**Tracked orchard air-blast sprayer: product brief**

**Who needs it, and why**
- Fruit growers and spray contractors with steep, narrow rows. Today's tractor sprayers slip there and put the driver in the mist.
- They want a cabless tracked sprayer, steered by radio from a safe distance.
- They run the machine themselves and pay for every repair. Wear parts must come off with hand tools and be standard sizes where possible.

**Work to be done**
- Payload: 400 kg of spray liquid.
- Throw: 6 m to either side in still air. Each side can be shut off alone.
- Liquid to the trees: at least 12 L/min, at up to 35 bar.
- Travel: at least 4.5 km/h on the level. Climb and hold on 20 degrees with a full tank.
- Four-hour shifts, stopping only to refill.

**Limits**
- Width 1.2 m, height 1.15 m, length 2.4 m, over everything that sticks out.
- Empty mass 510 kg.
- Mean ground pressure 30 kPa, full.
- Clearance between the tracks 130 mm.
- Any main electrical system 48 V nominal, so that farm electricians may work on it.

**Surroundings and safety**
- Mud, dust, rain, hose washing, copper and sulphur sprays.
- Fan guard to ISO 13857.
- A stop button on the machine, and loss of radio, must each stop travel and spraying.

**Volume and money**
- 300 machines a year.
- Direct cost below 12,000 euros, for a sale price near 25,000.

**Maker**
- A farm-machinery works with machining, welding, sheet and tube work, painting and assembly. Nearby suppliers offer forgings, castings in several metals, plastics mouldings, gears, extrusions, rubber goods, wiring and electronics.

The designer's answer:

**A full tank on a hill**

The climb sizes the running gear. I allow 592 kg for the machine and 400 kg for the liquid. On 20 degrees, with a tenth of the weight as rolling drag, it needs 992 x 9.81 x (0.342 + 0.094) = 4.2 kN, or 2.1 kN a track.

The shift sizes the energy. Fan and pump want about 4.3 kW and travel about 1 kW, so four hours take 21 kWh. A 12 V 45 Ah lead battery holds 0.54 kWh and weighs 13 kg. An all-battery machine would carry 39 of them, about 510 kg, which is the whole mass allowance.

An engine driving everything, tracks included, fails on the hill. At 3 km/h the climb takes 4.2 kN x 0.83 m/s = 3.5 kW, but fan and pump leave only about 2.6 kW of the engine I can fit. So I split the work. A petrol engine drives fan, pump and generator, and four batteries at 48 V drive the tracks and cover the peaks. Lithium cells would be lighter, but the cost aim keeps me with lead.

The tank sits ahead of the engine, with the fan at the rear. The tank's middle is at y 975, inside the ground contact from 232 to 1,284. The batteries lie low, in a drawer between the tracks.

**Sharing out seven kilowatts**

The engine is a 420 cc single, 9 kW at most and 7.1 kW continuous. I estimate 2.7 kW for the fan at 2,000 rpm. The pump takes 1.6 kW for 23 L/min at 35 bar, and the generator 56 V x 35 A / 0.85 = 2.3 kW. Through belts at 96 % that makes 6.9 kW. A fan at engine speed would need 1.8 cubed, or 5.8 times its power, so I gear it down 100:180 with two A-section belts. The drive then has 13.9 N m for the fan, which should ask about 12.9.

The impeller is 594 mm across in a 604 duct. Its eight PA6-GF30 blades are injection-moulded, 2,400 a year, and clamped to a cast aluminium hub. A one-piece casting would be scrapped for one broken blade. Two 3 mm steel arches, 113 apart, turn the air outward. The slot's edge is about 1.76 m long, so 4.4 m3/s leaves at 4.4 / (1.76 x 0.113) = 22 m/s. That airflow is an estimate. The shaft runs in two sealed 6205 bearings in a cast housing, and a three-armed spider steadies its rear end in the duct.

**Tracks that the owner can mend**

Each bought rubber track is 180 wide with 53 links of 60. With 1,052 on the ground, pressure is 9.73 kN / (2 x 1.052 x 0.18) = 26 kPa. A ten-tooth sprocket moves it 600 mm a turn. It needs 2.1 kN x 95.5 mm = 200 N m on the climb.

A 48 V motor of 12 N m, through 19.5:1 at 95 %, gives 223 N m rated and 408 peak. One gear pair of that ratio, with a 17-tooth pinion at module 2, would need a wheel over 660 mm across. So I use two stages: 21:93 at module 1.5 and 17:75 at module 2. Case and cover are sand-cast iron, because 600 a year won't repay die-casting tools. The output shaft is 42CrMo4. At its 30 mm seat, counting only the 26 left under the keyseat, peak torque gives about 118 MPa of shear. It turns in two 6207 bearings. The 16 N m brake holds 313 N m at the sprocket, against 159 from gravity on the slope.

Five M10 bolts clamp each sprocket to a flange on its hub. By friction alone they hold 5 x 25 kN x 0.15 x 44 mm = 825 N m, against the peak of 408. The track beam stands in the sprocket's way, so track and frame come off first. Then the sprocket is unbolted and slides off over the hub's end.

With fixed wheels alone, every stone would lift part of the track off the ground. Four road wheels a side therefore hang in pairs on rockers that swing 8 degrees each way. An end wheel stands before and behind them. All twelve are one iron casting on 6005 bearings, so one spare wheel fits any of these places, with the spacers that belong there. The 62 mm groove straddles the track's guides, which are 58 across.

The track beam is 4 mm S355, laser-cut and folded. Two box-tube outriggers carry it. Half the full weight, 4.87 kN at 115 mm from the hull, is 560 N m. A spot turn adds 3.4 kN sideways at the ground, 242 mm below, or 823 N m. Shared by both outriggers, the two make about 97 MPa. Each frame comes off with eight M10 bolts. An M16 screw pushes the idler out by up to 55 mm for wear. Backed off 40 mm, the idler lets the track be levered on and off.

**Tank, sheet work and lines**

The tank is rotationally moulded HDPE with 5 mm walls. It stands up to copper and sulphur, and its mould suits 300 a year; a blow mould would cost too much. Flutes stiffen it, and a 1.2 mm steel cover shields it. Deck, hull, hood and brackets are laser-cut and folded steel, joined with sawn tube. That needs almost no tooling, and powder coat resists the washing.

The three-plunger pump feeds twelve brass swivel nozzles, six a side, through one solenoid valve a side. What the tips don't pass returns to the tank and works a jet agitator. No spray, suction or return hose is bent tighter than 3.3 times its diameter.

Motor leads run along the battery bay's roof and leave through glands. Each kind of plug has its own size, so none fits another kind's socket. Left and right motor leads share a size, as do the Hall leads, and swapping them would reverse the steering. So the left ones have their keys a quarter turn round, in plug and socket. Lead batteries give off gas, so four capped vents open the bay, two low and two high. Engine, pump, motors, brakes, generator, clutch, controllers and lid are bought.

**Order of building**

The hull is welded first. The gearboxes with their motors rise into it from below, then the sprockets go on. Track frames, tracks, belly plate and battery drawer follow. Engine, fan and pump are built on their own base and set down as one unit. Then come nozzles, tank, cover, hood, guard, rails, bumper and petrol tank. To reach the batteries, the owner unplugs the leads, most of them through a hatch, takes out the door's four bolts and slides the drawer out. A brake is less handy: its drive unit has to leave the hull.

**What holds and what doesn't**

- Width 1,075 mm from petrol tank to the left wheels' axle nuts, height about 1,090 over the shut lid, length about 2,245 from guard bolts to lamps: met.
- Clearance 151 mm under the gearboxes, where 130 is asked: met across the hull. Missed in the last 8 mm beside each track, where the rocker axles' heads hang to about 96 mm. Does the buyer count that strip? If so, beam and rockers must be narrower. Mean ground pressure 26 kPa: met.
- Empty mass: missed. My parts add up to about 592 kg against 510. Lead batteries and iron wheels are the price of cheap repair. Does the buyer accept that, or should I price lithium cells and aluminium wheels, which would save only about 28 + 22 = 50 kg of the 82?
- Payload: the structure is sized for 400 kg, and the tank holds about 435 L: met. With a twentieth for air and 3 % for a moulding 1 % small each way, it needs 400 x 1.05 / 0.97 = 433 L. A tank 70 mm lower would hold 0.79 m² x 70 mm = 55 L less, and miss the payload by 20 kg with plain water. The hood is as much taller, to clear the cover.
- Speed: 2,700 rpm / 19.5 x 0.6 m = 83 m/min, or 5.0 km/h against 4.5: met. Brakes for 20 degrees: 313 N m against 159, met. Torque there: 408 N m peak against 200, met for a short pull. The rated 223 is only about a tenth above the 200, and the drag is my guess, so how long the motors can climb without overheating is to be tested, as are grip and stability.
- Four-hour shift: on the level at 3 km/h the tracks draw about 1 kW and the generator gives nearly 2, so met there if petrol is topped up at refills, as its tank holds only about 6 L. In hills it is to be tested.
- Throw of 6 m: to be tested with the outlet slot's guard on, and I expect little to spare. Liquid: I estimate 13 to 18 L/min, to be tested at 35 bar. Each side has its own valve and can be shut off alone: met.
- Main system 48 V: met.
- Repair with hand tools: met for wheels, tracks, nozzles and sprockets. A sprocket takes longest, as the machine must be jacked up and the track frame taken off by its eight bolts, but the hub stays on its shaft. Welded to the hub, a sprocket would need a puller. Missed for a brake, which needs its drive unit out. Does the buyer want a wider, heavier hull, to draw a brake off in place?
- Hose washing: missed at the battery bay, otherwise to be tested. The controllers are sealed, but the battery bay's vents are only splash-proof. They need jet-proof covers that still pass the gas.
- Mud, dust, rain, copper and sulphur: not shown beyond the tank. Seals and paint are to be tested, and the fan hub is bare aluminium, which copper pits, so it needs a coating.
- Fan guard: met at the rear, missed at the outlet slot. The gaps between the rear guard's rings are 12 mm, and the duct holds it about 131 mm from the blades, where ISO 13857 allows gaps up to 20. A duct 110 mm shorter would leave only about 21 mm, which is too near. The 113 mm outlet slot lets an arm in to the blades and needs a guard, inside the nozzles so that their spray clears it. That may cost throw. How it comes off past the nozzles has to be worked out, as the bolts of valves and belt shields are turned from inside the slot.
- Stopping: the button cuts off drive, clutch, valves and engine and lets the brakes spring on, and the receiver's fail-safe stops travel and spray. Met in the circuit, but there is one button, at the front. That is in the machine's path, so a second must go at the rear. A place that a hand reaches clear of the spray, and its lead's way past the fan, have to be worked out.
- Cost: not costed. Bought parts, material and hours must be added up against the 12,000 euros before release. Lead batteries, one casting for twelve wheels, sand castings and folded sheet serve it.

One more weak spot is the fan housing. With the shorter duct I estimate that it would nod at about 12 Hz. The longer one adds about a fifth to its inertia, which makes 12 / √1.2 = 11 Hz, and the track's links pass at that rate at 2.4 km/h, close to spraying speed. I still have to work out the stress that this puts on the tips of its gussets, and make them taller if it is too high. The tips are also to be watched in the field trial.

The model that follows doesn't have the outlet slot's guard, the second stop button, the jet-proof vent covers or the fan hub's coating yet. It can't be released until they are in, the gussets' stress is worked out, the cost is added up, and the buyer has answered on mass, clearance and brakes.

design.py (build123d, millimetres) builds the pieces and their assembly, and ends with product, the parts list, where each made piece names the folder of its shop programs. Its other words: bodies: what moves as one, the first standing still; joins: how the copies of a body hold; joints: a tree, each at 0 in the pose drawn; stops: copies that meet at the end of a range; loops: pins that close a linkage; couples: gears, screws, belts and cables; followers: pushed along until they touch; rolls: how it runs on the floor; cables: drawn only; order: each copy with the way it comes from, and how far; show: about six seconds of the product at work; along: threaded on before the wire is fixed; carries: the load of its use; yearly: how many are made in a year; spec: the ratings, loads, sizes and flows of such a product; drives: what moves each axis; tools: tool points with their payload. Part 1 of 6:

FILE: design.py
"""Tracked orchard air-blast sprayer: x to the right, y forward from the deck's rear edge, z up from the floor."""

import math

from build123d import *


# Fasteners
CLEAR = {3: 3.4, 5: 5.5, 6: 6.6, 8: 9, 10: 11, 12: 12.5}  # clearance holes
PITCH = {3: 0.5, 5: 0.8, 6: 1, 8: 1.25, 10: 1.5, 12: 1.75, 16: 2}
FLANGED = {5: (8, 5.4, 11.8), 6: (10, 6.6, 14.2), 8: (13, 8.1, 18), 10: (15, 9.2, 22.3)}  # DIN 6921: flats, head, flange
NUTS = {12: (18, 10.8), 16: (24, 14.8)}  # flats, height
WELD_NUTS = {6: (10, 5), 8: (14, 6.4), 10: (17, 8)}  # DIN 928: flats, height
THIN_NUT_H = 8  # ISO 4035 M16
TAPPING_PILOT = 3.2  # for tapping screws 4.2 in the drawer
RIVET_NUT_HOLE, RIVET_NUT_HEAD = 9, 1.5  # M6
WASHER_BORE, WASHER_T, SEALING_RING_T = 13, 2.5, 1.5  # ISO 7089 M12; DIN 7603
AXLE_WASHER = (30, 17, 3)  # ISO 7089 M16
BEARINGS = {"NJ202": (15, 35, 11), 6005: (25, 47, 12), 6205: (25, 52, 15), 6207: (35, 72, 17)}  # bore, outside, width
CIRCLIPS = {47: (1.75, 49.5, 1.85, 4.4), 52: (2, 55, 2.15, 4.6), 72: (2.5, 75, 2.65, 6.4)}  # DIN 472: thickness, groove, slot, width
KEYS = {5: (5, 3, 2.3), 6: (6, 3.5, 2.8), 8: (7, 4, 3.3)}  # DIN 6885 by width: height, depth in shaft, depth in hub
SLIP, PRESS, EDGE = 0.03, 0.03, 0.5  # off a shaft that slides in, on one that is pressed, lead-in chamfer
GEAR_PRESS, HUB_PRESS = 0.05, 0.04  # on the output shaft: both fits carry the peak torque without their keys
RING_GRIP = 0.02  # N7 seats in the wheels, whose outer rings turn
SEAT_GRIP, RING_PLAY, END_PLAY = 0.01, 0.01, 0.3  # where the shaft turns: k5 seats, outer rings that slide into H7 bores, and their float
WELD_GAP, RELIEF, RING_CORNER = 0.2, 3.5, 0.6  # round a welded piece; width of a thread relief; radius of a bearing ring's edge
EDGE_BREAK = 0.3  # cut edges of sheet and plate are dressed so far in the flat; they are drawn square

# Deck and hull
DECK_W, DECK_L, DECK_Z, DECK_T, DECK_RIM = 960, 1515, 465, 2.5, 38
DECK_UNDER = DECK_Z - DECK_T
RIM_BOLT_Z = DECK_Z - 21
JOIST, JOIST_WALL, JOIST_L, JOIST_YS = 35, 2, 948, (230, 580, 820, 1060, 1290)
JOIST_PLAY = 0.6  # round a joist in its notch, so that the hull's side seats on the deck
HULL_X, HULL_T, HULL_Z, HULL_REAR, HULL_FRONT, HULL_RETURN = 270, 5, 172, 30, 1400, 145
HULL_IN, HULL_BEND = HULL_X - HULL_T, 8
FLOOR_T, FLOOR_Z = 2, HULL_Z + 4
PORTAL_T, PORTAL_W, PORTAL_TOP, PORTAL_R = 6, 440, 414, 20
SILL_Z, BULKHEAD_T, BULKHEAD_LAP, LANE_Z = 162, 2, 10, 392  # but for its vents, the bay between the tracks is shut all round
BAY_VENT_D, BAY_VENT_X, BAY_VENT_ZS = 50, 180, (260, 375)  # in the bulkhead: air comes in by the lower pair, and takes the batteries' gas out by the upper
BAY_VENT_FLATS, BAY_VENT_H, BAY_VENT_BORE, BAY_VENT_PORT, BAY_VENT_PORTS = 55, 28, 44, 13, 8
SPLASH_CAP_D, SPLASH_CAP_H, SPLASH_CAP_T = 66, 16, 2  # over each vent's ports
LANES = {"motor": (122, 19), "hall": (84, 8), "generator": (45, 14), "machinery": (-5, 14)}  # x in the bulkhead, cable
GLANDS = {16: (20, 20, 10), 25: (29, 26, 17), 32: (36, 30, 21)}  # by thread: flats, height, thickest cable
BELLY_W, BELLY_T, BELLY_TOP, BELLY_YS, BELLY_BOLT, BELLY_BACKING, BELLY_DRAIN = 320, 2.5, 222, (225, 520), (143, 205), (100, 500), 16  # under motors and brakes
RETURN_HOLE_XS = (200, 240)
PETROL_D, HOSE_GUARD_D, HOSE_GUARD_WALL, HOSE_GUARD_L = 10, 16, 1.5, 200  # the petrol hose, and the tube that takes it over the track
VALVE_WAY, PETROL_WAY = (150, 345), (385, DECK_UNDER - JOIST - HOSE_GUARD_D / 2)  # through the hull: x, z at the rear and y, z on the right
GROMMET_WALL, GLAND_D, GLAND_THREAD, GLAND_NUT_H = 3, 16, 10, 3
DECK_WAYS = [(x, PETROL_WAY[0]) for x in (LANES["machinery"][0], LANES["generator"][0], 220)]  # cable ways through base and deck
BAY_WAY = 40
BACKING_LONG, BACKING_SHORT, BACKING_W, BACKING_T, EAR_BACKING_T = 96, 38, 22, 8, 12  # tapped, welded behind the deck
BRACE_FROM, BRACE_TO = JOIST_YS[-1] + JOIST / 2, DECK_L - DECK_T - BACKING_T  # behind the bumper's feet

# Track: 180 x 60 x 53 links
TRACK_X, TRACK_W, TRACK_T, TREAD_H, LINKS, CORD = 385, 180, 30, 14, 53, 8.5
TRACK_WINDOW_W, TRACK_WINDOW_L = 28, 38
GUIDE_H, GUIDE_W, GUIDE_L = 24, 14, 24
SPROCKET_Y, SPROCKET_Z, SPROCKET_ROOT, SPROCKET_TIP, SPROCKET_T, SPROCKET_TEETH = 155, 250, 87, 105, 20, 10
SPROCKET_HUB_D, SPROCKET_HUB_L, SPROCKET_INSET, SPROCKET_FLANGE, SPROCKET_FLANGE_T, SPROCKET_BOLT_R = 56, 62, 22, 116, 10, 44  # flange and bolts turn inside the track's guides

# Wheels
WHEEL_D, ROLLER_D, WHEEL_W, WHEEL_GROOVE, RIM_T, WEB_T = 160, 130, 114, 62, 6, 5
HUB_D, HUB_L, HUB_SHOULDER, BEARING_SPAN = 61, 90, 41, 78
WHEEL_Z = TRACK_T + WHEEL_D / 2
END_WHEEL_YS, CARRIER_Y, IDLER_Y, ROLLER_Z = (232, 1284), 754, 1390, 272
AXLE_D, AXLE_HOLE, AXLE_THREAD, AXLE_END, AXLE_HEAD = 20, 20.5, 16, 27, 10
SPACER_D, SPACER_BORE, SLEEVE_BORE, SPIGOT_L, SPACER_LEAD = 30, 20.4, 25.2, 17, 1

# Track beam, rockers and idler
BEAM_W, BEAM_T, BEAM_TOP, BEAM_HEM, BEAM_FOOT = 160, 4, 222, 158, 84
BEAM_REAR, BEAM_FRONT, BEAM_NOSE, BEAM_EAR = 220, 1265, 1345, 246
BEAM_SPAN = BEAM_W / 2 - BEAM_T
LUG_SPAN, LUG_T, LUG_W = 64, 6, 50
PIVOT_YS, PIVOT_Z, ROCKER_ARM, ROCKER_T, ROCKER_SPAN, ROCKER_APEX, ROCKER_ARCH, ROCKER_EYE = (558, 982), 185, 106, 6, 82, 50, 26, 21
ROCKER_SWING, ROCKER_STOP_W = 8, 24  # degrees each way, until a spacer meets a lobe on the inboard cheek
PIN_D, PIN_HEAD, PIN_HEAD_H, PIN_THREAD, PIN_END = 16, 28, 4, 12, 20
PIN_FLOAT = 0.8  # the washer seats on the pin's shoulder, so far clear of the inner rocker plate
PIN_NECK, PIN_NECK_L, PIN_FLATS, PIN_NECK_PLAY = 24, 5.5, 17, 0.3  # under the head: keys the pin to the outer rocker plate
PIVOT_TUBE_D, PIVOT_TUBE_L = 32, 157
BUSH_OD, BUSH_L, BUSH_FLANGE, BUSH_T = 22, 16, 28, 3
STUB_YS, STUB_W, STUB_H, STUB_WALL, STUB_L = (480, 890), 60, 40, 3, 175  # welded across the beam's whole back, out to the bend of its outer cheek
STUB_Z = BEAM_TOP + STUB_H / 2
PAD_W, PAD_H, PAD_T, PAD_Z, PAD_BOLTS = 124, 84, 12, 262, (92, 52)  # bolted from outside, over the beam's back
PEG_D, PEG_L, PEG_Z = 12, 16, 288  # in the hull: each pad rises against one
FLOOR_REAR, FLOOR_FRONT = STUB_YS[0] - PORTAL_T / 2 - BULKHEAD_T, HULL_FRONT - PORTAL_T
GUIDE_TUBE, GUIDE_WALL, GUIDE_REAR, GUIDE_FRONT, STAND_YS, STAND_W = 40, 4, 1070, 1262, (1125, 1235), 136
SHANK, SHANK_R, SHANK_REAR, IDLER_SLACK = 31, 2, 1111, 40
STOP_Y, STOP_BOLT = 1190, 8
FORK_T, FORK_H, FORK_BACK, FORK_NOSE, BRIDGE_T = 6, 50, GUIDE_FRONT + IDLER_SLACK, 24, 16
THRUST_W, THRUST_T, TENSION_L = 48, 16, 120  # the screw comes right out ahead of the front outrigger
TENSION_IN = SHANK_REAR - GUIDE_REAR + THRUST_T  # how far the screw is run in on a new track
TENSION_OUT = TENSION_IN + 3  # run back so far, it is free of its thread
TAKE_UP = TENSION_L - TENSION_IN - THIN_NUT_H  # for a stretched and worn track
STOP_SLOT_MID, STOP_SLOT_L = STOP_Y - GUIDE_REAR + (TAKE_UP - IDLER_SLACK) / 2, IDLER_SLACK + TAKE_UP

# Gearbox: z runs outboard from the joint face, x forward from the sprocket shaft
CASE_H, CASE_R, CASE_L, CASE_WALL, CASE_FLOOR, CASE_ROOM, DRAFT = 44, 88, 145, 6, 6, 28, 2
COLUMN_D, COLUMN_R, COLUMN_TURN, DOWEL_TURN, DOWEL_D, DOWEL_L = 24, 95, 65, 32, 6, 16
DOWEL_SLOT_L, DOWEL_SLOT_W = 7, DOWEL_D + SLIP  # the front dowel locates the cover; the rear one, in a slot that points at it, only clocks it
CASE_X = HULL_IN - CASE_H
SLOW_M, SLOW_PINION, SLOW_GEAR, SLOW_FACE = 2, 17, 75, (-4, 24)
FAST_M, FAST_PINION, FAST_GEAR, FAST_FACE = 1.5, 21, 93, (-25, -7)
BACKLASH = 0.15
COUNTER_X = SLOW_M * (SLOW_PINION + SLOW_GEAR) / 2
INPUT_X = COUNTER_X + FAST_M * (FAST_PINION + FAST_GEAR) / 2
RATIO = SLOW_GEAR / SLOW_PINION * FAST_GEAR / FAST_PINION
COUNTER_SEAT, OUTPUT_SEAT, OUTPUT_COLLAR = 20, 30, 42
SNOUT_D, SNOUT_FROM, SNOUT_TO, SNOUT_FLANGE, SNOUT_FLANGE_T, SNOUT_PCD = 86, 27, 134, 128, 10, 108
SNOUT_BEARINGS = (34, 104)
SEAL_OD, SEAL_W, SEAL_Z = 52, 7, 123
SPROCKET_MID = TRACK_X - CASE_X
SPROCKET_SEAT = (SPROCKET_MID - SPROCKET_INSET, SPROCKET_MID - SPROCKET_INSET + SPROCKET_HUB_L)
MOTOR_D, MOTOR_L, MOTOR_PILOT, MOTOR_PCD, MOTOR_SHAFT, MOTOR_SEAT = 150, 118, 60, 75, 14, 35
MOTOR_RATED, MOTOR_PEAK, MOTOR_RPM, EFFICIENCY = 12, 22, 2700, 0.95
MOTOR_BOX = (-96, -66)
BRAKE_D, BRAKE_L, BRAKE_PCD, BRAKE_BORE = 128, 48.4, 112, 19
YOKE_Z, YOKE_T, YOKE_ARM = 22, 4, 130  # the brake's hand release
RELEASE_AT, RELEASE_BOLT, RELEASE_T, RELEASE_EYE = (175, 270), 22, 4, (-25, 16)  # its latching lever: x, z on the hull's rear
PLUG_D, PLUG_PITCH, OIL_PORTS = 16, 1.5, ((0, 0), (0, 68), (0, -68))  # level; drain and breather, by the side that it is fitted on
END_WASHER = {8: (30, 3), 10: (40, 4)}  # diameter, thickness

# Machinery base and fan housing
FAN_Z, ARCH_R, ARCH_T, ARCH_SHOULDER, ARCH_FOOT, ARCH_FOOT_X = 620, 398, 3, 363, 276, 298
SLOT_FRONT, SLOT_REAR, SLOT_FLOOR_T = -62, -175, 2
SLOT_DRAIN, SLOT_DRAIN_X = 12, 275  # rain and drips leave the slot's floor at either end
SLOT_W = SLOT_FRONT - SLOT_REAR
ARCH_FACE, ARCH_BACK = SLOT_FRONT + ARCH_T, SLOT_REAR - ARCH_T
STAY_D, STAY_WALL, STAY_R, STAY_TURNS = 14, 2, 380, (16, 90, 164)
BASE_W, BASE_FRONT, BASE_H, BASE_T, BASE_RIB, BASE_RIB_YS = 736, 440, 33, 3, 30, (40, 268)
BASE_Z, BASE_RIB_WALL, BASE_RIB_L = DECK_Z + BASE_H, 1.5, BASE_W - 4 * BASE_T
EAR_YS, EAR_W, EAR_L, EAR_T, EAR_BOLT = (75, 315), 56, 47, 4, 27
GUSSET_X, GUSSET_W, GUSSET_H, KNEE_H = 355, 48, 76, 38
DUCT_BORE, DUCT_T, DUCT_END, DUCT_FLANGE, DUCT_FLANGE_T = 604, 1.5, -493, 666, 3  # it holds the guard 131 from the blades
DUCT_L = ARCH_BACK - DUCT_END
GUARD_R, GUARD_PITCH, GUARD_RINGS, RING_WIRE, SPOKE_WIRE, GUARD_BOLT_R, GUARD_TURN = 290, 15, 17, 3, 5, 320, 7
SPOKE_STEP, SPOKE_EYE, SPOKE_RETURN, GUARD_DISC, GUARD_DISC_T = 30, 7, 68, 68, 2

# Fan spindle: z runs rearward from the front plate
SPINDLE_D, SPINDLE_NOSE, SPINDLE_TO, SPINDLE_FLANGE, SPINDLE_FLANGE_T, SPINDLE_PCD, SPINDLE_SHOULDER = 68, -26, 160, 118, 10, 96, 45
SPIDER_T, SPIDER_ARM, SPIDER_EYE, SPIDER_BOLT_R, SPIDER_HOLE, SPIDER_PCD, SPIDER_TAP = 4, 20, 30, 282, 11, 56, 10  # its wide holes let the fan be centred in the duct
SPIDER_LUG_W, SPIDER_LUG_R = 50, 268
SPINDLE_BEARINGS = (-19, 129)
FAN_SEAT, FAN_COLLAR, CLUTCH_SEAT, FAN_HUB_SEAT = 20, 30, (-77, -37), (228, 272)
FAN_HUB_D, FAN_HUB_T, FAN_BOSS_D, CLAMP_T, FAN_SLEEVE_D = 170, 14, 50, 4, 32
BLADES, BLADE_T, BLADE_TIP_T, BLADE_R, BLADE_ROOT, BLADE_HEEL, BLADE_BOLT_RS, BLADE_TURN = 8, 6, 2.5, 297, 36, 13, (52, 73), -3
BLADE_BUSH, BLADE_BUSH_BORE, BLADE_BUSH_L = 10, 6.4, 10  # steel bushes in the hub locate each blade, and take the bolts' squeeze
BLADE_Z = FAN_HUB_SEAT[1] - CLAMP_T - BLADE_T / 2
BLADE_PITCH = tuple(zip(range(86, 330, 20), (0, 7, 18, 25, 28, 29, 29, 28, 27, 26, 25, 24, 23)))  # radius, degrees
BLADE_LEADING = ((86, 27), (130, 34), (180, 40), (230, 56), (282, 92))  # radius, across
BLADE_TRAILING = ((86, -27), (130, -46), (180, -66), (235, -72), (292, -54))

# Engine, pump and generator
ENGINE_X, ENGINE_Y, CRANK_H, ENGINE_LEAN = 172, 180, 134, 20
ENGINE_Z = BASE_Z + CRANK_H
ENGINE_FEET, ENGINE_FOOT_T = [(x, y) for x in (-105, 90) for y in (-43, 43)], 18
CRANK_D, CRANK_KEY, CRANK_FROM, CRANK_TO = 25.4, 6.35, -8, 72  # 1 inch keyed shaft
PUMP_X, PUMP_Y, PUMP_Z, PUMP_LEG = -195, 220, 617, 68
PUMP_FEET = [(x, y) for x in (-68, 40) for y in (-48, 48)]
PLUNGER_D, PLUNGER_PITCH, PLUNGER_L, THROW, ROD_L = 22, 40, 108, 8, 52  # 23 L/min at 1270 rpm
PUMP_TAPS_Y, PUMP_TAP, PUMP_INLET, REGULATOR_Y, PUMP_BYPASS = (-40, 35), (-240, 46), (-240, 12, -8), 72, (-178, 109, 80)
RISER_W, RISER_L, RISER_T, RISER_WING, RISER_X = 140, 170, 4, 32, -14
RISER_BOLTS = [(x, y) for x in (-60, 60) for y in (-88, 88)]
GENERATOR_X, GENERATOR_Z, GENERATOR_Y, GENERATOR_D, GENERATOR_L, GENERATOR_BOLT, STAND_T = -130, 840, 75, 130, 150, 48, 6
STAND_WING, STAND_BRACE_XS, STAND_BRACE_H = (90, 92), (-102, -85), 270  # the wing shuts the belt guard's slot; two braces run from the stand to the base's front rib
ADJUST = 32  # length of the slots that tension the belts
SHIELD_XS, SHIELD_Z, SHIELD_H, SHIELD_L, SHIELD_LIP, SHIELD_T, SHIELD_BOLT = (250, -328), 645, 280, 128, 32, 2, (18, 60)  # beside the pulleys
BELT_GUARD_TOP, BELT_GUARD_L, BELT_GUARD_W, BELT_GUARD_ROOF, BELT_GUARD_SLOT = 100, 124, 170, 132, 80  # round the pump's pulley
BELT_W, BELT_H, BELT_TOP = 13, 8, 3.3  # section A
GROOVE_W, GROOVE_DEPTH, GROOVE_SMALL_PD, GROOVE_SMALL_ANGLE, GROOVE_ANGLE = 11, 12, 118, 34, 38  # ISO 4183 section A, its width at the pitch diameter
FAN_BELT_YS, GENERATOR_BELT_Y, PUMP_BELT_Y = (-10, 5), 26, 50
DRIVE_PD, PUMP_DRIVE_PD, FAN_PD, PUMP_PD, GENERATOR_PD = 100, 75, 180, 212, 80  # pitch diameters
ENGINE_W, ENGINE_CONTINUOUS_W, ENGINE_RPM, PUMP_W, GENERATOR_W, BELT_EFFICIENCY = 9000, 7100, 3600, 1600, 2300, 0.96
FAN_RPM = ENGINE_RPM * DRIVE_PD / FAN_PD  # fan, pump and generator together stay within the engine's continuous power
PULLEY_REAR, PULLEY_STEP, PULLEY_FRONT, PULLEY_HUB = -20, 36, 60, 46

# Nozzles and hoses
NOZZLE_R, NOZZLE_STEP, NOZZLE_LOW_ZS, NOZZLE_Y, TEE_Y, NOZZLE_AIMS = 360, 25, (385, 510), -125, -198, (28, 30, 42, 66, 72, 78)
G14, G14_PITCH, G34, G34_PITCH = 13.16, 1.337, 26.44, 1.814  # G1/4 and G3/4
HOSE_D, HOSE_BORE, TEE_MOUTH, SOCKET = 14, 8.5, 44, 14
STEM_THREAD, STEM_NUT_H, SWIVEL_H = 15, 4, 9  # a lock nut holds each nozzle at its aim, and its tee's swivel nut seals on the stem's end
SUCTION_D, SUCTION_BORE, BYPASS_D, BYPASS_BORE, HOSE_RIB, HOSE_RIB_PITCH = 27, 19, 20, 13, 1, 8
HOSE_BEND, CABLE_BEND = 3.3, 3.5  # least radius, in diameters
VALVE_XS, VALVE_Y, VALVE_Z, VALVE_MOUTH, VALVE_BOLT = (-220, 220), -40, 380, 52, 13

# Tank, cover and lid
COVER_X, COVER_REAR, COVER_FRONT, COVER_TOP, COVER_R, COVER_T = 433, 470, 1480, 1037, 130, 1.2
COVER_BOLT_YS, COVER_BOLT_Z, CLEAT_L, CLEAT_H, CLEAT_T = (567, 863, 1160, 1420), 478, 900, 22, 6
HANDLE_YS, HANDLE_Z = (668, 1310), 712
TANK_X, TANK_GAP, TANK_WALL, TANK_EDGE, TANK_SHOULDER = 421, 11, 5, 20, 116  # 435 L
FLUTE_R, FLUTE_EDGE, SIDE_FLUTE, END_FLUTE, TANK_RIB_YS, TANK_RIB_XS = 40, 8, 12, 19, (-330, -110, 110, 330), (-270, -135, 0, 135, 270)  # radii, depths, places
TANK_PLAY, CHOCK_L, CHOCK_H, CHOCK_T = 5, 700, 50, 4  # the moulding strays by 1 %: chocks and cleats meet it before any fitting does
TANK_HEADROOM, TANK_PAD, TANK_PAD_T, TANK_PADS = 8, 70, 12, (480, 840)  # foam pads under the cover hold it down
SUMP_D, SUMP_H, SUMP_CLEAR, TROUGH_T, TROUGH_DRAIN = 100, 26, 128, 1.5, 12
STRAINER_D, STRAINER_TAIL, STRAINER_Z = 66, 41, DECK_Z - SUMP_H + TANK_WALL
AGITATOR_DROP, AGITATOR_REACH, AGITATOR_JET, AGITATOR_THREAD = 360, 85, 5, 12
TANK_Y, TANK_L = (COVER_REAR + COVER_FRONT) / 2, COVER_FRONT - COVER_REAR - 2 * TANK_GAP
OUTLET_Y, OUTLET_Z, RETURN_X, RETURN_Z, PORT_HOLE, PORT_CLEAR = 715, 510, -202, 860, 32, 54
BOSS_BORE, OUTLET_TAIL, RETURN_TAIL = 24, 34, 26
DRAIN_AT, DRAIN_CLEAR, DRAIN_NECK = (-350, 1180), 72, 12
LID_Y, LID_D, FILLER_D, LID_SCREW_R, LID_FLANGE, LID_HINGE = 1235, 440, 364, 207, 8, (-238, 24)
LID_SKIRT, LID_RISE, LID_CLEAR, LID_SINK = 430, 13, 454, 4  # the ring stands on the tank, free in the cover's hole

# Hood
HOOD_X, HOOD_REAR, HOOD_FRONT, HOOD_HEM, HOOD_SHOULDER, HOOD_TOP, HOOD_TOP_X, HOOD_T, HOOD_R = 500, -45, 537, 808, 1030, 1083, 455, 1.2, 4
VENT_Y, VENT_PITCH, VENT_COLUMNS, VENT_ZS, VENT_R, WINDOW_COLUMNS = 3, 50, 11, (851, 892, 933), 18, (1, 4)
HOOD_SLOT_YS, HOOD_BOLT = (5, 92, 270, 355), (320, 392)
HOOD_STAY_W, HOOD_STAY_H, HOOD_STAY_L, HOOD_STAY_T = 40, 130, 96, 3  # on the tank's cover
HOOD_POST, POST_D, POST_L = (240, 880), 10, 30  # the rear wall hangs on two pegs

# Rails, bumper and petrol tank
TUBE_D, TUBE_WALL, BAR_D = 27, 1.5, 25
RAIL_X, RAIL_YS, RAIL_TOP, RAIL_BAR_Z, RAIL_R = 464, (487, 1450), 680, 576, 65
FOOT_L, FOOT_W, FOOT_T, FOOT_BOLT = 100, 32, 5, 35
CONDUIT_D, CONDUIT_DROP, TIE_YS, CONDUIT_Y, CONDUIT_LIFT, TIE_PAD = 14, 20, (830, 1010, 1200), 432, 9, 19
BUMPER_X, BUMPER_KNEE, BUMPER_Y, BUMPER_Z, BUMPER_R = 370, 1592, 1678, 568, 50
LAMP_X, TAB_W, TAB_L, TAB_T, TAB_HOLE, PANEL_W, PANEL_L = 300, 36, 66, 3, 36, 150, 96
LAMP_W = 90
FUEL_YS, FUEL_Z, FUEL_H, FUEL_W, FUEL_T, FUEL_BACK_T, FUEL_EAR, FUEL_CAP_Y = (640, 1310), 455, 120, 76, 1.5, 3, 22, 980
NECK_D, NECK_BORE, NECK_L, NECK_PITCH, NECK_THREAD = 48, 40, 28, 3, 18
FUEL_OUTLET, FUEL_BOSS_D, FUEL_BOSS_L, TAP_THREAD, TAP_PITCH, TAP_OUT, TAP_BARB = (680, 407), 22, 12, 14, 1.5, 18, 32  # y, z: inboard, below the deck's rim

# Electrics in the drawer
TRAY_W, TRAY_REAR, TRAY_H, TRAY_T = 430, FLOOR_REAR + PORTAL_T, 16, 2
TRAY_RIB, TRAY_RIB_L, GLIDE_T, GLIDE_H, GLIDE_L = (12, 6), 420, 1.5, 8, 900
TRAY_Z = FLOOR_Z + FLOOR_T + TRAY_H
KEEPER_X, KEEPER_L, KEEPER_H, KEEPER_T, KEEPER_PLAY, KEEPER_LEAD = 200, 32, 30, 4, 1.5, (12, 5)
SPONGE_W, SPONGE_T, SPONGE_GAP = 10, 7, WELD_NUTS[6][1]  # door and hatch seat on their weld nuts, which set the seals' squeeze
DOOR_Y, DOOR_W, DOOR_TOP, DOOR_GRIP, DOORWAY_TOP, DOOR_BOLT_X, DOOR_BOLT_ZS = HULL_FRONT + SPONGE_GAP, 524, 424, 28, 402, 243, (215, 385)
DOOR_FACE, DOOR_SOCKETS, ISOLATOR_AT, ISOLATOR_HOLE = DOOR_Y + TRAY_T, {"stop": (-188, 335), "aerial": (-188, 290)}, (185, 335), 24
HATCH_W, HATCH_H, HATCH_Z, HATCH_R, HATCH_BOLT, HATCH_LAP = 250, 160, 295, 12, 18, 28  # for fuses and plugs
PLUGS, SOCKET_IN, SOCKET_OUT, PLUG_GRIP = {"motor": 36, "generator": 28, "machinery": 24, "hall": 20, "stop": 16, "aerial": 12}, 12, 15, 20  # threads: none fits another's socket
BATTERY, BATTERY_GAP, BATTERY_Y, POST_AT, BATTERY_POST_D, POST_H = (197, 165, 170), 8, 690, (70, 55), 16, 10
PAN_H, PAN_T, STRAP_W, STRAP_FOOT, STRAP_BOLT, STRAP_PAD_T, STRAP_SQUEEZE = 30, 1.5, 60, 28, 17, 4, 0.8
FUSES = {"Main fuse": (150, (0, 1335)), "Charging fuse": (50, (50, 1335)), "Converter fuse": (10, (-50, 1335))}  # amperes, place
MODULES = {  # width, length, height, places
    "Motor controller": (120, 180, 60, ((-145, 1270), (145, 1270))),
    **{name: (36, 80, 34, (place,)) for name, (_, place) in FUSES.items()},
    "Contactor": (54, 54, 70, ((35, 1225),)),
    "Precharge resistor": (30, 50, 16, ((-45, 1225),)),
    "Shunt": (30, 90, 24, ((-194, 1000),)),
    "Converter": (74, 70, 32, ((160, 960),)),
    "Rectifier": (90, 90, 36, ((88, 1090),)),
    "Receiver": (36, 50, 16, ((180, 1090),)),
    "Relay box": (80, 110, 50, ((-25, 180),)),  # on the machinery base
}
TERMINALS = {  # studs and sealed entries on top of each; with a third number, the thread of a keyed socket
    "Motor controller": {"motor": (0, -66, PLUGS["motor"]), "hall": (-20, 72, PLUGS["hall"]), "plus": (44, -74), "minus": (-44, -74), "signal": (25, 76)},
    **{name: {"in": (0, 26), "out": (0, -26)} for name in FUSES},
    "Contactor": {"in": (14, 16), "out": (0, -16), "coil": (-14, 16)},
    "Precharge resistor": {"in": (0, 16), "out": (0, -16)},
    "Shunt": {"battery": (0, -32), "sense": (0, 0), "load": (0, 32)},
    "Converter": {"plus": (22, 25), "minus": (-22, -25), "out": (-14, 25)},
    "Rectifier": {"plus": (-8, 34), "minus": (30, 34), "sense": (30, -34), "in": (-25, -25, PLUGS["generator"])},
    "Receiver": {"signal": (0, -15), "aerial": (0, 15)},
    "Relay box": {"lamps": (-24, 38), "machinery": (20, 38), "battery": (-28, 5), "left valve": (-8, 5), "right valve": (6, 5), "starter": (28, 5), "clutch": (-26, -38), "magneto": (0, -38), "solenoid": (26, -38), "earth": (14, -17)},
}
TERMINAL_D, TERMINAL_H, MODULE_EAR, MODULE_EAR_T = 12, 10, 8, 3
BOARD_OUTPUTS, BOARD_INPUTS = ("lamps", "left valve", "clutch", "run relay", "starter relay", "right valve", "contactor"), ("stop", "supply", "left drive", "right drive", "receiver")
BOARD_PLUGS = {**{name: (16 * k - 48, -27) for k, name in enumerate(BOARD_OUTPUTS)}, **{name: (26 * k - 52, 40) for k, name in enumerate(BOARD_INPUTS)}}
BOARD_W, BOARD_L, BOARD_T, BOARD_INSET, BOARD_Z = 140, 96, 1.6, 5, 11
BOX_AT, BOX_W, BOX_L, BOX_H, BOX_WALL, BOX_LID_T, BOX_POST, BOX_GLAND_Z, BOX_SOCKET = (-70, 1020), 180, 130, 70, 3, 4, 14, 40, (6, -27)  # the board's sealed box
STARTER_BATTERY, STARTER_AT, STARTER_POST, STARTER_STRAP_W = (150, 87, 145), (-150, 374), (60, -30), 30  # the engine's own battery, on the machinery base

LOW = (Align.CENTER, Align.CENTER, Align.MIN)
CUT = Mode.SUBTRACT
UP, DOWN, AHEAD, ASTERN, RIGHT, LEFT = (0, 0, 1), (0, 0, -1), (0, 1, 0), (0, -1, 0), (1, 0, 0), (-1, 0, 0)
SIDES = (1, -1)


def polar(r, degrees, centre=(0, 0)):
    return centre[0] + r * math.cos(math.radians(degrees)), centre[1] + r * math.sin(math.radians(degrees))


def outline(points, plane=Plane.XY):
    """A polygon; a corner with a third number is rounded to that radius."""
    with BuildSketch(plane) as sketch:
        Polygon(*[p[:2] for p in points], align=None)
        for p in points:
            if len(p) > 2:
                fillet(sketch.vertices().sort_by_distance((p[0], p[1], 0))[0], p[2])
    return sketch.sketch


def half_section(points):
    """(diameter, z) corners of a round piece."""
    return outline([(d / 2, *rest) for d, *rest in points], Plane.XZ)


def bent_strip(points, t, r, plane=Plane.XZ):
    """The section of a sheet folded along points, with its metal to their left and inside radius r."""
    ways = [(Vector(b) - Vector(a)).normalized() for a, b in zip(points, points[1:])]
    near, far = [], []
    for p, a, b in zip(points, ways[:1] + ways, ways + ways[-1:]):
        q = Vector(p) + Vector(-a.Y - b.Y, a.X + b.X) * (t / (1 + a.dot(b)))
        turn = a.cross(b).Z
        radii = ((), ()) if abs(turn) < 1e-9 else ((r + t,), (r,)) if turn > 0 else ((r,), (r + t,))
        near.append((*p, *radii[0]))
        far.append((q.X, q.Y, *radii[1]))
    return outline(near + far[::-1], plane)


def channel(width, height, t, plane=Plane.XZ):
    """A channel with its back on the origin and its legs down; a negative height turns them up."""
    points = [(width / 2, -height), (width / 2, 0), (-width / 2, 0), (-width / 2, -height)]
    return bent_strip(points if height > 0 else points[::-1], t, t, plane)


def across(y):
    """The plane y = constant, with x and z as its axes; extrusions from it run rearward."""
    return Plane.XZ.offset(-y)


def rod(d, a, b, mode=Mode.ADD):
    a, b = Vector(a), Vector(b)
    with Locations(Plane(a, z_dir=b - a).location):
        Cylinder(d / 2, (b - a).length, align=LOW, mode=mode)


def hexagon(flats, a, b):
    a, b = Vector(a), Vector(b)
    with BuildSketch(Plane(a, z_dir=b - a)) as sketch:
        RegularPolygon(flats / 2, 6, major_radius=False)
    extrude(sketch.sketch, amount=(b - a).length)


def block(xs, ys, zs, r=0, mode=Mode.ADD):
    with BuildPart(mode=Mode.PRIVATE) as box:
        with Locations(tuple(sum(v) / 2 for v in (xs, ys, zs))):
            Box(*[abs(v[1] - v[0]) for v in (xs, ys, zs)])
        if r:
            fillet(box.edges(), r)
    add(box.part, mode=mode)


def holes(d, spots, z0, z1):
    with Locations(*[(x, y, z0) for x, y in spots]):
        Cylinder(d / 2, z1 - z0, align=LOW, mode=CUT)


def keyseat(width, length, shaft, z):
    """A closed keyway toward +x in a shaft along z."""
    with BuildSketch(Plane.YZ.offset(shaft / 2 - KEYS[width][1])) as sketch:
        with Locations((0, z)):
            SlotOverall(length, width, rotation=90)
    extrude(sketch.sketch, amount=width, mode=CUT)


def keyway(width, depth, bore, z0, z1):
    block((0, bore / 2 + depth), (-width / 2, width / 2), (z0, z1), mode=CUT)


def wrap(wheels):
    """For a band that runs anticlockwise round wheels (u, v, r): the angle on the rim at which it leaves each, in degrees."""
    return [math.degrees(math.atan2(b[1] - a[1], b[0] - a[0]) - math.acos((a[2] - b[2]) / math.dist(a[:2], b[:2]))) for a, b in zip(wheels, wheels[1:] + wheels[:1])]


def band(wheels, out, plane=Plane.XY):
    """The area inside such a band, out from the wheels' rims."""
    leaves = wrap(wheels)
    with BuildSketch(plane) as sketch:
        with BuildLine():
            for k, wheel in enumerate(wheels):
                following = wheels[(k + 1) % len(wheels)]
                CenterArc(wheel[:2], wheel[2] + out, leaves[k - 1], (leaves[k] - leaves[k - 1]) % 360)
                Line(polar(wheel[2] + out, leaves[k], wheel), polar(following[2] + out, leaves[k], following))
        make_face()
    return sketch.sketch


def teeth(module, count, plane):
    """An involute gear of 20 degrees, with a tooth on +x."""
    pitch = module * count / 2
    base, tip, root = pitch * math.cos(math.radians(20)), pitch + module, pitch - 1.25 * module
    involute = lambda r: math.degrees(math.tan(math.acos(base / r)) - math.acos(base / r))
    half = lambda r: 90 / count - math.degrees(BACKLASH / 2 / pitch) + involute(pitch) - involute(max(r, base))
    start = max(base, root)
    with BuildSketch(plane) as sketch:
        with BuildLine():
            for turn in (360 * k / count for k in range(count)):
                for way in SIDES:
                    ThreePointArc(*[polar(r, turn + way * half(r)) for r in (start, (start + tip) / 2, tip)])
                    if root < base:
                        Line(polar(root, turn + way * half(base)), polar(base, turn + way * half(base)))
                CenterArc((0, 0), tip, turn - half(tip), 2 * half(tip))
                CenterArc((0, 0), root, turn + half(root), 360 / count - 2 * half(root))
        make_face()
    return sketch.sketch


def v_groove(pitch_d, z):
    """The corners of an ISO 4183 A-section groove, toward +z. A belt's flanks close up as it bends, so a small pulley's groove is steeper."""
    slope = math.tan(math.radians(GROOVE_SMALL_ANGLE if pitch_d <= GROOVE_SMALL_PD else GROOVE_ANGLE) / 2)
    top, wide = pitch_d + 2 * BELT_TOP, GROOVE_W / 2 + BELT_TOP * slope
    narrow = wide - GROOVE_DEPTH * slope
    return [(top, z - wide), (top - 2 * GROOVE_DEPTH, z - narrow), (top - 2 * GROOVE_DEPTH, z + narrow), (top, z + wide)]


def circlip_groove(bore, z, way, grip=0):
    """The corners of a DIN 472 groove that begins at z and runs that way."""
    _, groove, slot, _ = CIRCLIPS[bore]
    return [(bore - grip, z), (groove, z), (groove, z + way * slot), (bore - grip, z + way * slot)]


def grid(dx, dy):
    return [(a * dx / 2, b * dy / 2) for a in SIDES for b in SIDES]


def ring_of(r, count, first=0, centre=(0, 0)):
    return [polar(r, first + 360 * k / count, centre) for k in range(count)]


def plate(points, t, *drilled):
    """A flat piece on z = 0, with (diameter, places) holes."""
    with BuildPart() as piece:
        extrude(outline(points), amount=t)
        for d, spots in drilled:
            holes(d, spots, 0, t)
    return piece.part


def rectangle(w, h, r=0, centre=(0, 0)):
    return [(centre[0] + a * w / 2, centre[1] + b * h / 2, *([r] if r else [])) for a, b in ((-1, -1), (1, -1), (1, 1), (-1, 1))]


def disc(d, bore, t, *drilled):
    with BuildPart() as piece:
        Cylinder(d / 2, t, align=LOW)
        for size, spots in ([(bore, [(0, 0)])] if bore else []) + list(drilled):
            holes(size, spots, 0, t)
    return piece.part


def box_tube(w, h, wall, length):
    with BuildPart() as tube:
        with BuildSketch():
            RectangleRounded(w, h, 1.5 * wall)
            RectangleRounded(w - 2 * wall, h - 2 * wall, 0.5 * wall, mode=CUT)
        extrude(amount=length)
    return tube.part


def bent_tube(points, d, wall, r):
    with BuildPart() as tube:
        with BuildLine() as path:
            FilletPolyline(*points, radius=r)
        with BuildSketch(Plane(points[0], z_dir=Vector(points[1]) - Vector(points[0]))):
            Circle(d / 2)
            if wall:
                Circle(d / 2 - wall, mode=CUT)
        sweep(path=path.wire())
    return tube.part


# ---------------------------------------------------------------- Deck and hull

RAIL_BOLTS = [(side * RAIL_X, y + way * FOOT_BOLT) for side in SIDES for y in RAIL_YS for way in SIDES]
EAR_BOLTS = [(side * (BASE_W / 2 + EAR_BOLT), y) for side in SIDES for y in EAR_YS]
BUMPER_BOLT_XS = [side * BUMPER_X + way * FOOT_BOLT for side in SIDES for way in SIDES]
FUEL_BOLT_YS = (FUEL_YS[0] - FUEL_EAR, FUEL_YS[1] + FUEL_EAR)
COLUMNS = [polar(COLUMN_R, turn + a, (x, 0)) for x, turn in ((CASE_L, 0), (0, 180)) for a in (-COLUMN_TURN, 0, COLUMN_TURN)]
DOWELS = [polar(COLUMN_R - 2, DOWEL_TURN, (CASE_L, 0)), polar(COLUMN_R - 2, 180 + DOWEL_TURN)]
JACKS = [(CASE_L / 2, side * (CASE_R + 2)) for side in SIDES]  # two M8 screws here push the cover off its dowels
TIE_COLUMN = COLUMNS[1]  # under the motor: its screw comes from outside the hull, through the case into the cover
CASE_SCREWS = [spot for spot in COLUMNS if spot != TIE_COLUMN]
CASE_MOUNTS = [(SPROCKET_Y + x, SPROCKET_Z + y) for x, y in COLUMNS if y > -1]
STUB_BOLTS = [(y + u, PAD_Z + v) for y in STUB_YS for u, v in grid(*PAD_BOLTS)]
DOOR_BOLTS = [(side * DOOR_BOLT_X, z) for side in SIDES for z in DOOR_BOLT_ZS]
RELEASE_BOLTS = [(RELEASE_AT[0], RELEASE_AT[1] + side * RELEASE_BOLT) for side in SIDES]
BULKHEAD_GLANDS = [(side * x, min(size for size in GLANDS if GLANDS[size][2] >= d)) for name, (x, d) in LANES.items() for side in (SIDES if name in ("motor", "hall") else (1,))]
BAY_VENTS = [(side * BAY_VENT_X, z) for side in SIDES for z in BAY_VENT_ZS]


def make_deck():
    corner = 2 * DECK_T
    with BuildPart() as deck:
        extrude(channel(DECK_W, DECK_RIM, DECK_T, across(DECK_L - corner)), amount=DECK_L - 2 * corner)
        extrude(channel(DECK_L, DECK_RIM, DECK_T, Plane((0, DECK_L / 2, 0), AHEAD, RIGHT)), amount=DECK_W / 2 - corner, both=True)
        holes(CLEAR[8], RAIL_BOLTS, -DECK_T, 0)
        holes(CLEAR[10], EAR_BOLTS, -DECK_T, 0)
        holes(BAY_WAY, DECK_WAYS, -DECK_T, 0)
        holes(DRAIN_CLEAR, [DRAIN_AT], -DECK_T, 0)
        holes(SUMP_CLEAR, [(0, TANK_Y)], -DECK_T, 0)
        z = RIM_BOLT_Z - DECK_Z
        for x in BUMPER_BOLT_XS:
            rod(CLEAR[8], (x, DECK_L - DECK_T, z), (x, DECK_L, z), CUT)
        for y in FUEL_BOLT_YS:
            rod(CLEAR[10], (-DECK_W / 2, y, z), (DECK_W / 2, y, z), CUT)
    return deck.part


def make_foot_backing():
    return plate(rectangle(BACKING_LONG, BACKING_W, 3), BACKING_T, (8, [(side * FOOT_BOLT, 0) for side in SIDES]))


def make_ear_backing():
    return plate(rectangle(BACKING_SHORT, BACKING_W, 3), EAR_BACKING_T, (10, [(0, 0)]))


def make_deck_joist():
    return box_tube(JOIST, JOIST, JOIST_WALL, JOIST_L)


def make_bumper_brace():
    return box_tube(JOIST, JOIST, JOIST_WALL, BRACE_TO - BRACE_FROM)


def hull_side():
    """The right one; its origin lies in the outer face, under the deck's rear edge, at the floor's height."""
    with BuildPart() as side:
        extrude(bent_strip([(-HULL_RETURN, HULL_REAR), (0, HULL_REAR), (0, HULL_FRONT)], HULL_T, HULL_BEND, Plane.XY.offset(HULL_Z)), amount=DECK_UNDER - HULL_Z)
        with BuildSketch(Plane.YZ):
            with Locations(*[(y, DECK_UNDER) for y in JOIST_YS]):
                Rectangle(JOIST + 2 * JOIST_PLAY, 2 * (JOIST + JOIST_PLAY))
            with Locations((SPROCKET_Y, SPROCKET_Z)):  # the gearbox rises into this slot
                Circle(SNOUT_FLANGE / 2 + 1)
                Rectangle(SNOUT_FLANGE + 2, SPROCKET_Z, align=(Align.CENTER, Align.MAX))
            with Locations(*CASE_MOUNTS, *STUB_BOLTS):
                Circle(CLEAR[10] / 2)
            with Locations(*[(y, PEG_Z) for y in STUB_YS]):
                Circle((PEG_D + WELD_GAP) / 2)
            with Locations((TANK_Y, DECK_UNDER - JOIST + TROUGH_T + TROUGH_DRAIN / 2)):
                Circle(TROUGH_DRAIN / 2)
        extrude(amount=-HULL_T, mode=CUT)
        for d, (x, z) in ((GLAND_D + 0.5, VALVE_WAY), *[(CLEAR[8], (x, BELLY_BOLT[1])) for x in (BELLY_BOLT[0], *RETURN_HOLE_XS)]):
            rod(d, (x - HULL_X, HULL_REAR, z), (x - HULL_X, HULL_REAR + HULL_T, z), CUT)
    return side.part

def make_right_hull_side():
    with BuildPart() as side:
        add(hull_side())
        rod(GLAND_D + 0.5, (0, *PETROL_WAY), (-HULL_T, *PETROL_WAY), CUT)
        for x, z in RELEASE_BOLTS:
            rod(CLEAR[6], (x - HULL_X, HULL_REAR, z), (x - HULL_X, HULL_REAR + HULL_T, z), CUT)
    return side.part


def make_left_hull_side():
    with BuildPart() as side:
        add(mirror(hull_side(), Plane.YZ, mode=Mode.PRIVATE))
    return side.part


def make_hull_floor():
    return plate(rectangle(2 * HULL_IN, FLOOR_FRONT - FLOOR_REAR), FLOOR_T)


def make_hull_rib():
    foot = FLOOR_Z + FLOOR_T
    half = [(HULL_IN, DECK_UNDER), (HULL_IN, foot), (PORTAL_W / 2, foot), (PORTAL_W / 2, PORTAL_TOP, PORTAL_R)]
    return plate(half + [(-x, *rest) for x, *rest in half[::-1]], PORTAL_T)


def door_opening(out=0):
    half, foot, top = PORTAL_W / 2 + out, FLOOR_Z + FLOOR_T - out, DOORWAY_TOP + out
    return [(-half, foot), (half, foot), (half, top, PORTAL_R + out), (-half, top, PORTAL_R + out)]


def make_door_frame():
    with BuildPart() as frame:
        add(plate([(-HULL_IN, SILL_Z), (HULL_IN, SILL_Z), (HULL_IN, DECK_UNDER), (-HULL_IN, DECK_UNDER)], PORTAL_T, (CLEAR[6], DOOR_BOLTS)))
        extrude(outline(door_opening()), amount=PORTAL_T, mode=CUT)
    return frame.part


def make_bulkhead():
    half, foot, top = PORTAL_W / 2 + BULKHEAD_LAP, FLOOR_Z + FLOOR_T, PORTAL_TOP + BULKHEAD_LAP
    ways = [(size + 0.5, [(x, LANE_Z)]) for x, size in BULKHEAD_GLANDS]
    return plate([(-half, foot), (half, foot), (half, top, PORTAL_R), (-half, top, PORTAL_R)], BULKHEAD_T, *ways, (BAY_VENT_D + 0.5, BAY_VENTS))


def make_drawer_keeper():
    """On the bulkhead: the drawer's rear edge slides in under its ramp, and can't lift"""
    run, rise = KEEPER_LEAD
    return plate([(0, 0), (KEEPER_L - run, 0), (KEEPER_L, rise), (KEEPER_L, 2 * rise), (0, KEEPER_H)], KEEPER_T)


def make_sump_trough():
    """Under the tank's sump, from one hull side to the other: what runs down the tank drains outboard"""
    with BuildPart() as trough:
        extrude(channel(SUMP_CLEAR + 4 * TROUGH_T, -JOIST, TROUGH_T, Plane.YZ), amount=HULL_IN, both=True)
    return trough.part


BELLY_Z = FLOOR_Z - BACKING_T
BELLY_SCREWS = [(side * BELLY_BACKING[0] + way * FOOT_BOLT, BELLY_BACKING[1]) for side in SIDES for way in SIDES]


def make_belly_plate():
    """Two arms carry its rear end, behind the hull's returns; between them the hull stays open."""
    (rear, front), tabs, under = BELLY_YS, HULL_REAR + HULL_T + BELLY_T, BELLY_Z - BELLY_T
    with BuildPart() as belly:
        extrude(bent_strip([(front, BELLY_Z), (tabs, BELLY_Z), (tabs, BELLY_TOP)], BELLY_T, BELLY_T, Plane.YZ), amount=BELLY_W / 2, both=True)
        extrude(outline(rectangle(2 * (HULL_X - HULL_RETURN), 2 * rear, 30)), amount=BELLY_TOP, mode=CUT)
        holes(CLEAR[8], BELLY_SCREWS, under, BELLY_Z)
        holes(BELLY_DRAIN, [(side * BELLY_BACKING[0], FLOOR_REAR - 40) for side in SIDES], under, BELLY_Z)
        for side in SIDES:
            rod(CLEAR[8], (side * BELLY_BOLT[0], tabs, BELLY_BOLT[1]), (side * BELLY_BOLT[0], tabs - BELLY_T, BELLY_BOLT[1]), CUT)
    return belly.part


def make_hose_guard():
    return disc(HOSE_GUARD_D, HOSE_GUARD_D - 2 * HOSE_GUARD_WALL, HOSE_GUARD_L)


# ---------------------------------------------------------------- Running gear

TRACK_WHEELS = [(SPROCKET_Y, SPROCKET_Z, SPROCKET_ROOT), *[(y, WHEEL_Z, WHEEL_D / 2) for y in END_WHEEL_YS], (IDLER_Y, ROLLER_Z, ROLLER_D / 2)]


def track_stations(shift):
    """One place a link on the track's inner face, from the top of the sprocket; z points outward."""
    leaves, runs = wrap(TRACK_WHEELS), []
    for k, wheel in enumerate(TRACK_WHEELS):
        following = TRACK_WHEELS[(k + 1) % len(TRACK_WHEELS)]
        runs.append((math.radians((leaves[k] - leaves[k - 1]) % 360) * (wheel[2] + CORD), wheel, leaves[k - 1], True))
        runs.append((math.dist(polar(wheel[2], leaves[k], wheel), polar(following[2], leaves[k], following)), wheel, leaves[k], False))
    places = []
    for link in range(LINKS):
        s = (link + shift) * sum(run[0] for run in runs) / LINKS
        for length, wheel, turn, curved in runs:
            if s <= length:
                break
            s -= length
        turn += math.degrees(s / (wheel[2] + CORD)) * curved
        y, z = polar(0 if curved else s, turn + 90, polar(wheel[2], turn, wheel))
        places.append(Plane((0, y, z), RIGHT, (0, *polar(1, turn))).location)
    return places


def make_track():
    half, carcass, root = TRACK_W / 2, TRACK_T - TREAD_H, TRACK_WINDOW_W / 2
    with BuildPart(mode=Mode.PRIVATE) as gap:  # between two tread blocks
        extrude(outline([(root - 4, -7), (45, -15), (half + 2, -11), (half + 2, 15), (52, 9), (root - 4, 15)], Plane.XY.offset(carcass + 0.5)), amount=TREAD_H + 2)
    with BuildPart(mode=Mode.PRIVATE) as guide:
        for z, w, l in ((3, GUIDE_W, GUIDE_L), (-GUIDE_H, GUIDE_W - 7, GUIDE_L - 10)):
            with BuildSketch(Plane.XY.offset(z)):
                Rectangle(w, l)
        loft(ruled=True)
    with BuildPart() as track:
        for side in SIDES:
            loft([band(TRACK_WHEELS, out, Plane.YZ.offset(side * x)) for x, out in ((0, TRACK_T - 7), (root + 2, TRACK_T), (half - 20, TRACK_T), (half, TRACK_T - 6))], ruled=True)
        extrude(band(TRACK_WHEELS, 0, Plane.YZ), amount=half, both=True, mode=CUT)
        add([place * gap.part for place in track_stations(0.25)], mode=CUT)
        add([place * mirror(gap.part, Plane.YZ, mode=Mode.PRIVATE) for place in track_stations(0.75)], mode=CUT)
        with Locations(*track_stations(0.5)):
            Box(TRACK_WINDOW_W, TRACK_WINDOW_L, 2 * TRACK_T + 4, mode=CUT)
        add([place * Pos(side * (root + GUIDE_W / 2 + 1), 0, 0) * guide.part for place in track_stations(0) for side in SIDES])
    return track.part


def wheel_section(d):
    """One side of a double-rimmed wheel from hub to hub, as cast, with its draft."""
    web, rim = WHEEL_GROOVE / 2 + WEB_T, d - 2 * RIM_T
    return [(HUB_D, WHEEL_GROOVE / 2, 4), (d, WHEEL_GROOVE / 2), (d, WHEEL_W / 2 - 1.5), (d - 3, WHEEL_W / 2), (rim + 1, WHEEL_W / 2), (rim - 1, web, 4), (HUB_D + 1, web, 4), (HUB_D, HUB_L / 2)]


def wheel(d):
    bore, seat, side = BEARINGS[6005][1], BEARING_SPAN / 2, wheel_section(d)
    inside = [(bore + 2 * EDGE, HUB_L / 2), (bore - RING_GRIP, HUB_L / 2 - EDGE), *circlip_groove(bore, seat, 1, RING_GRIP)[::-1], (bore - RING_GRIP, -seat),
              (HUB_SHOULDER, -seat), (HUB_SHOULDER, -HUB_L / 2)]
    with BuildPart() as piece:
        revolve(half_section([(p[0], -p[1], *p[2:]) for p in side[::-1]] + side + inside), Axis.Z)
    return piece.part


def make_road_wheel():
    return wheel(WHEEL_D)


def make_roller():
    return wheel(ROLLER_D)


AXLES = {"Beam": (BEAM_SPAN, BEAM_T), "Rocker": (ROCKER_SPAN, ROCKER_T), "Carrier": (LUG_SPAN, LUG_T), "Fork": (BEAM_SPAN, FORK_T)}  # half span, plate


def bolt_section(d, grip, thread_d, end, proud, washer=False):
    """From the thread's tip over its relief, and a land for the washer, to the head, which bears at z = 0; the shoulder stands that proud of the grip."""
    core, shoulder = thread_d - 1.4 * PITCH[thread_d], grip + proud
    neck = shoulder + washer * (WASHER_T - 0.3)
    land = [(WASHER_BORE - 0.2, z) for z in (neck, shoulder) if washer]
    return [(core, grip + end), (thread_d, grip + end - (thread_d - core) / 2), (thread_d, neck + RELIEF), (core, neck + RELIEF), (core, neck), *land, (d - 2 * EDGE, shoulder), (d, shoulder - EDGE), (d, 0)]


def axle_section(kind):
    return bolt_section(AXLE_D - SLIP, 2 * sum(AXLES[kind]), AXLE_THREAD, AXLE_END, -1.5)


def axle(kind):
    section = axle_section(kind)
    with BuildPart() as piece:
        revolve(half_section([(0, 0), (0, section[0][1]), *section]), Axis.Z)
        hexagon(NUTS[AXLE_THREAD][0], (0, 0, 0), (0, 0, -AXLE_HEAD))
    return piece.part


def make_beam_axle():
    return axle("Beam")


def make_rocker_axle():
    return axle("Rocker")


def make_carrier_axle():
    return axle("Carrier")


def make_fork_axle():
    return axle("Fork")


SPACERS = {"Bearing": BEARING_SPAN - 2 * BEARINGS[6005][2], **{kind: AXLES[kind][0] - BEARING_SPAN / 2 for kind in ("Beam", "Rocker", "Carrier")}}


def spacer_section(kind):
    """From the spigot's tip to the end that bears on the cheek. The spigot passes through a bearing and centres the spacer between the two."""
    spigot, end = BEARINGS[6005][0] - SLIP, SPACERS[kind]
    return [(spigot - 2 * SPACER_LEAD, -SPIGOT_L), (spigot, SPACER_LEAD - SPIGOT_L), (spigot, 0), (SPACER_D, 0), (SPACER_D, end - SPACER_LEAD), (SPACER_D - 2 * SPACER_LEAD, end)]


def spacer(kind):
    with BuildPart() as piece:
        revolve(half_section([(SPACER_BORE, -SPIGOT_L), *spacer_section(kind), (SPACER_BORE, SPACERS[kind])]), Axis.Z)
    return piece.part


def make_bearing_spacer():
    return disc(SPACER_D, SLEEVE_BORE, SPACERS["Bearing"])


def make_beam_spacer():
    return spacer("Beam")


def make_rocker_spacer():
    return spacer("Rocker")


def make_carrier_spacer():
    return spacer("Carrier")


def make_right_track_beam():
    knee, (rear, front) = BEAM_TOP - 2 * BEAM_T, END_WHEEL_YS
    cheek = [(BEAM_REAR, knee), (BEAM_REAR, knee - 6), (rear - 42, WHEEL_Z + 20, 20), (rear - 36, BEAM_FOOT, 8), (rear + 24, BEAM_FOOT, 12), (rear + 66, BEAM_HEM, 40),
             (front - 66, BEAM_HEM, 40), (front - 24, BEAM_FOOT, 12), (front + 40, BEAM_FOOT, 12), (BEAM_NOSE, WHEEL_Z + 20, 30), (BEAM_NOSE, BEAM_EAR, 4), (BEAM_FRONT + 34, BEAM_EAR, 6),
             (BEAM_FRONT + 6, knee), (BEAM_FRONT + 6, knee - 5), (BEAM_FRONT, knee - 5), (BEAM_FRONT, knee)]
    reach, rise, _ = Vector(ROCKER_ARM, WHEEL_Z - PIVOT_Z).rotate(Axis.Z, ROCKER_SWING)
    low, half = PIVOT_Z + rise + SPACER_D / 2, ROCKER_STOP_W / 2
    lobes = [corner for y in (pivot + way * reach for pivot in PIVOT_YS for way in (-1, 1)) for corner in ((y - 2 * half, BEAM_HEM, 6), (y - half, low, 4), (y + half, low, 4), (y + 2 * half, BEAM_HEM, 6))]
    with BuildPart() as beam:
        extrude(channel(BEAM_W, 2 * BEAM_T + 2, BEAM_T, Plane((0, BEAM_FRONT, BEAM_TOP), RIGHT, ASTERN)), amount=BEAM_FRONT - BEAM_REAR)
        for x, corners in ((BEAM_SPAN, cheek), (-BEAM_W / 2, cheek[:6] + lobes + cheek[6:])):
            extrude(outline(corners, Plane.YZ.offset(x)), amount=BEAM_T)
        with BuildSketch(Plane.YZ):
            with Locations(*[(y, WHEEL_Z) for y in END_WHEEL_YS]):
                Circle(AXLE_HOLE / 2)
            with Locations(*[(y, PIVOT_Z) for y in PIVOT_YS]):
                Circle(PIVOT_TUBE_D / 2 + WELD_GAP)
        extrude(amount=BEAM_W, both=True, mode=CUT)
        with BuildSketch(Plane.XY.offset(BEAM_TOP)):  # the sprocket and the carrier roller dip through the back
            with Locations((0, BEAM_REAR)):
                RectangleRounded(SPROCKET_T + 12, 104, 6)
            with Locations((0, CARRIER_Y)):
                RectangleRounded(WHEEL_W + 4, 96, 4)
        extrude(amount=-BEAM_T, mode=CUT)
    return beam.part


def make_left_track_beam():
    with BuildPart() as beam:
        add(mirror(make_right_track_beam(), Plane.YZ, mode=Mode.PRIVATE))
    return beam.part


def make_carrier_lug():
    drop = BEAM_TOP - ROLLER_Z
    return plate([(-LUG_W / 2, drop), (LUG_W / 2, drop), (LUG_W / 2, LUG_W / 2, 12), (-LUG_W / 2, LUG_W / 2, 12)], LUG_T, (AXLE_HOLE, [(0, 0)]))


def make_slotted_lug():
    """The inboard one: the roller lifts out with its axle pushed back"""
    with BuildPart() as lug:
        add(make_carrier_lug())
        block((-AXLE_HOLE / 2, AXLE_HOLE / 2), (0, LUG_W), (0, LUG_T), mode=CUT)
    return lug.part


def make_pivot_tube():
    return disc(PIVOT_TUBE_D, BUSH_OD, PIVOT_TUBE_L)


def make_pivot_bush():
    with BuildPart() as bush:
        revolve(half_section([(PIN_D, BUSH_T), (BUSH_FLANGE, BUSH_T), (BUSH_FLANGE, 0), (BUSH_OD, 0), (BUSH_OD, BUSH_T - BUSH_L), (PIN_D, BUSH_T - BUSH_L)]), Axis.Z)
    return bush.part


PIN_GRIP, PIN_PLAY = 2 * ROCKER_SPAN + 2 * ROCKER_T, 0.05
PIN_SECTION = [*bolt_section(PIN_D - PIN_PLAY, PIN_GRIP, PIN_THREAD, PIN_END, PIN_FLOAT, washer=True)[:-1],
               (PIN_D - PIN_PLAY, PIN_NECK_L), (PIN_NECK - 2 * EDGE, PIN_NECK_L), (PIN_NECK, PIN_NECK_L - EDGE), (PIN_NECK, 0)]


def make_pivot_pin():
    with BuildPart() as pin:
        revolve(half_section([(0, -PIN_HEAD_H), (0, PIN_SECTION[0][1]), *PIN_SECTION, (PIN_HEAD, 0), (PIN_HEAD, -PIN_HEAD_H)]), Axis.Z)
        for side in SIDES:
            block((side * PIN_FLATS / 2, side * PIN_NECK), (-PIN_NECK, PIN_NECK), (0, PIN_NECK_L), mode=CUT)
    return pin.part
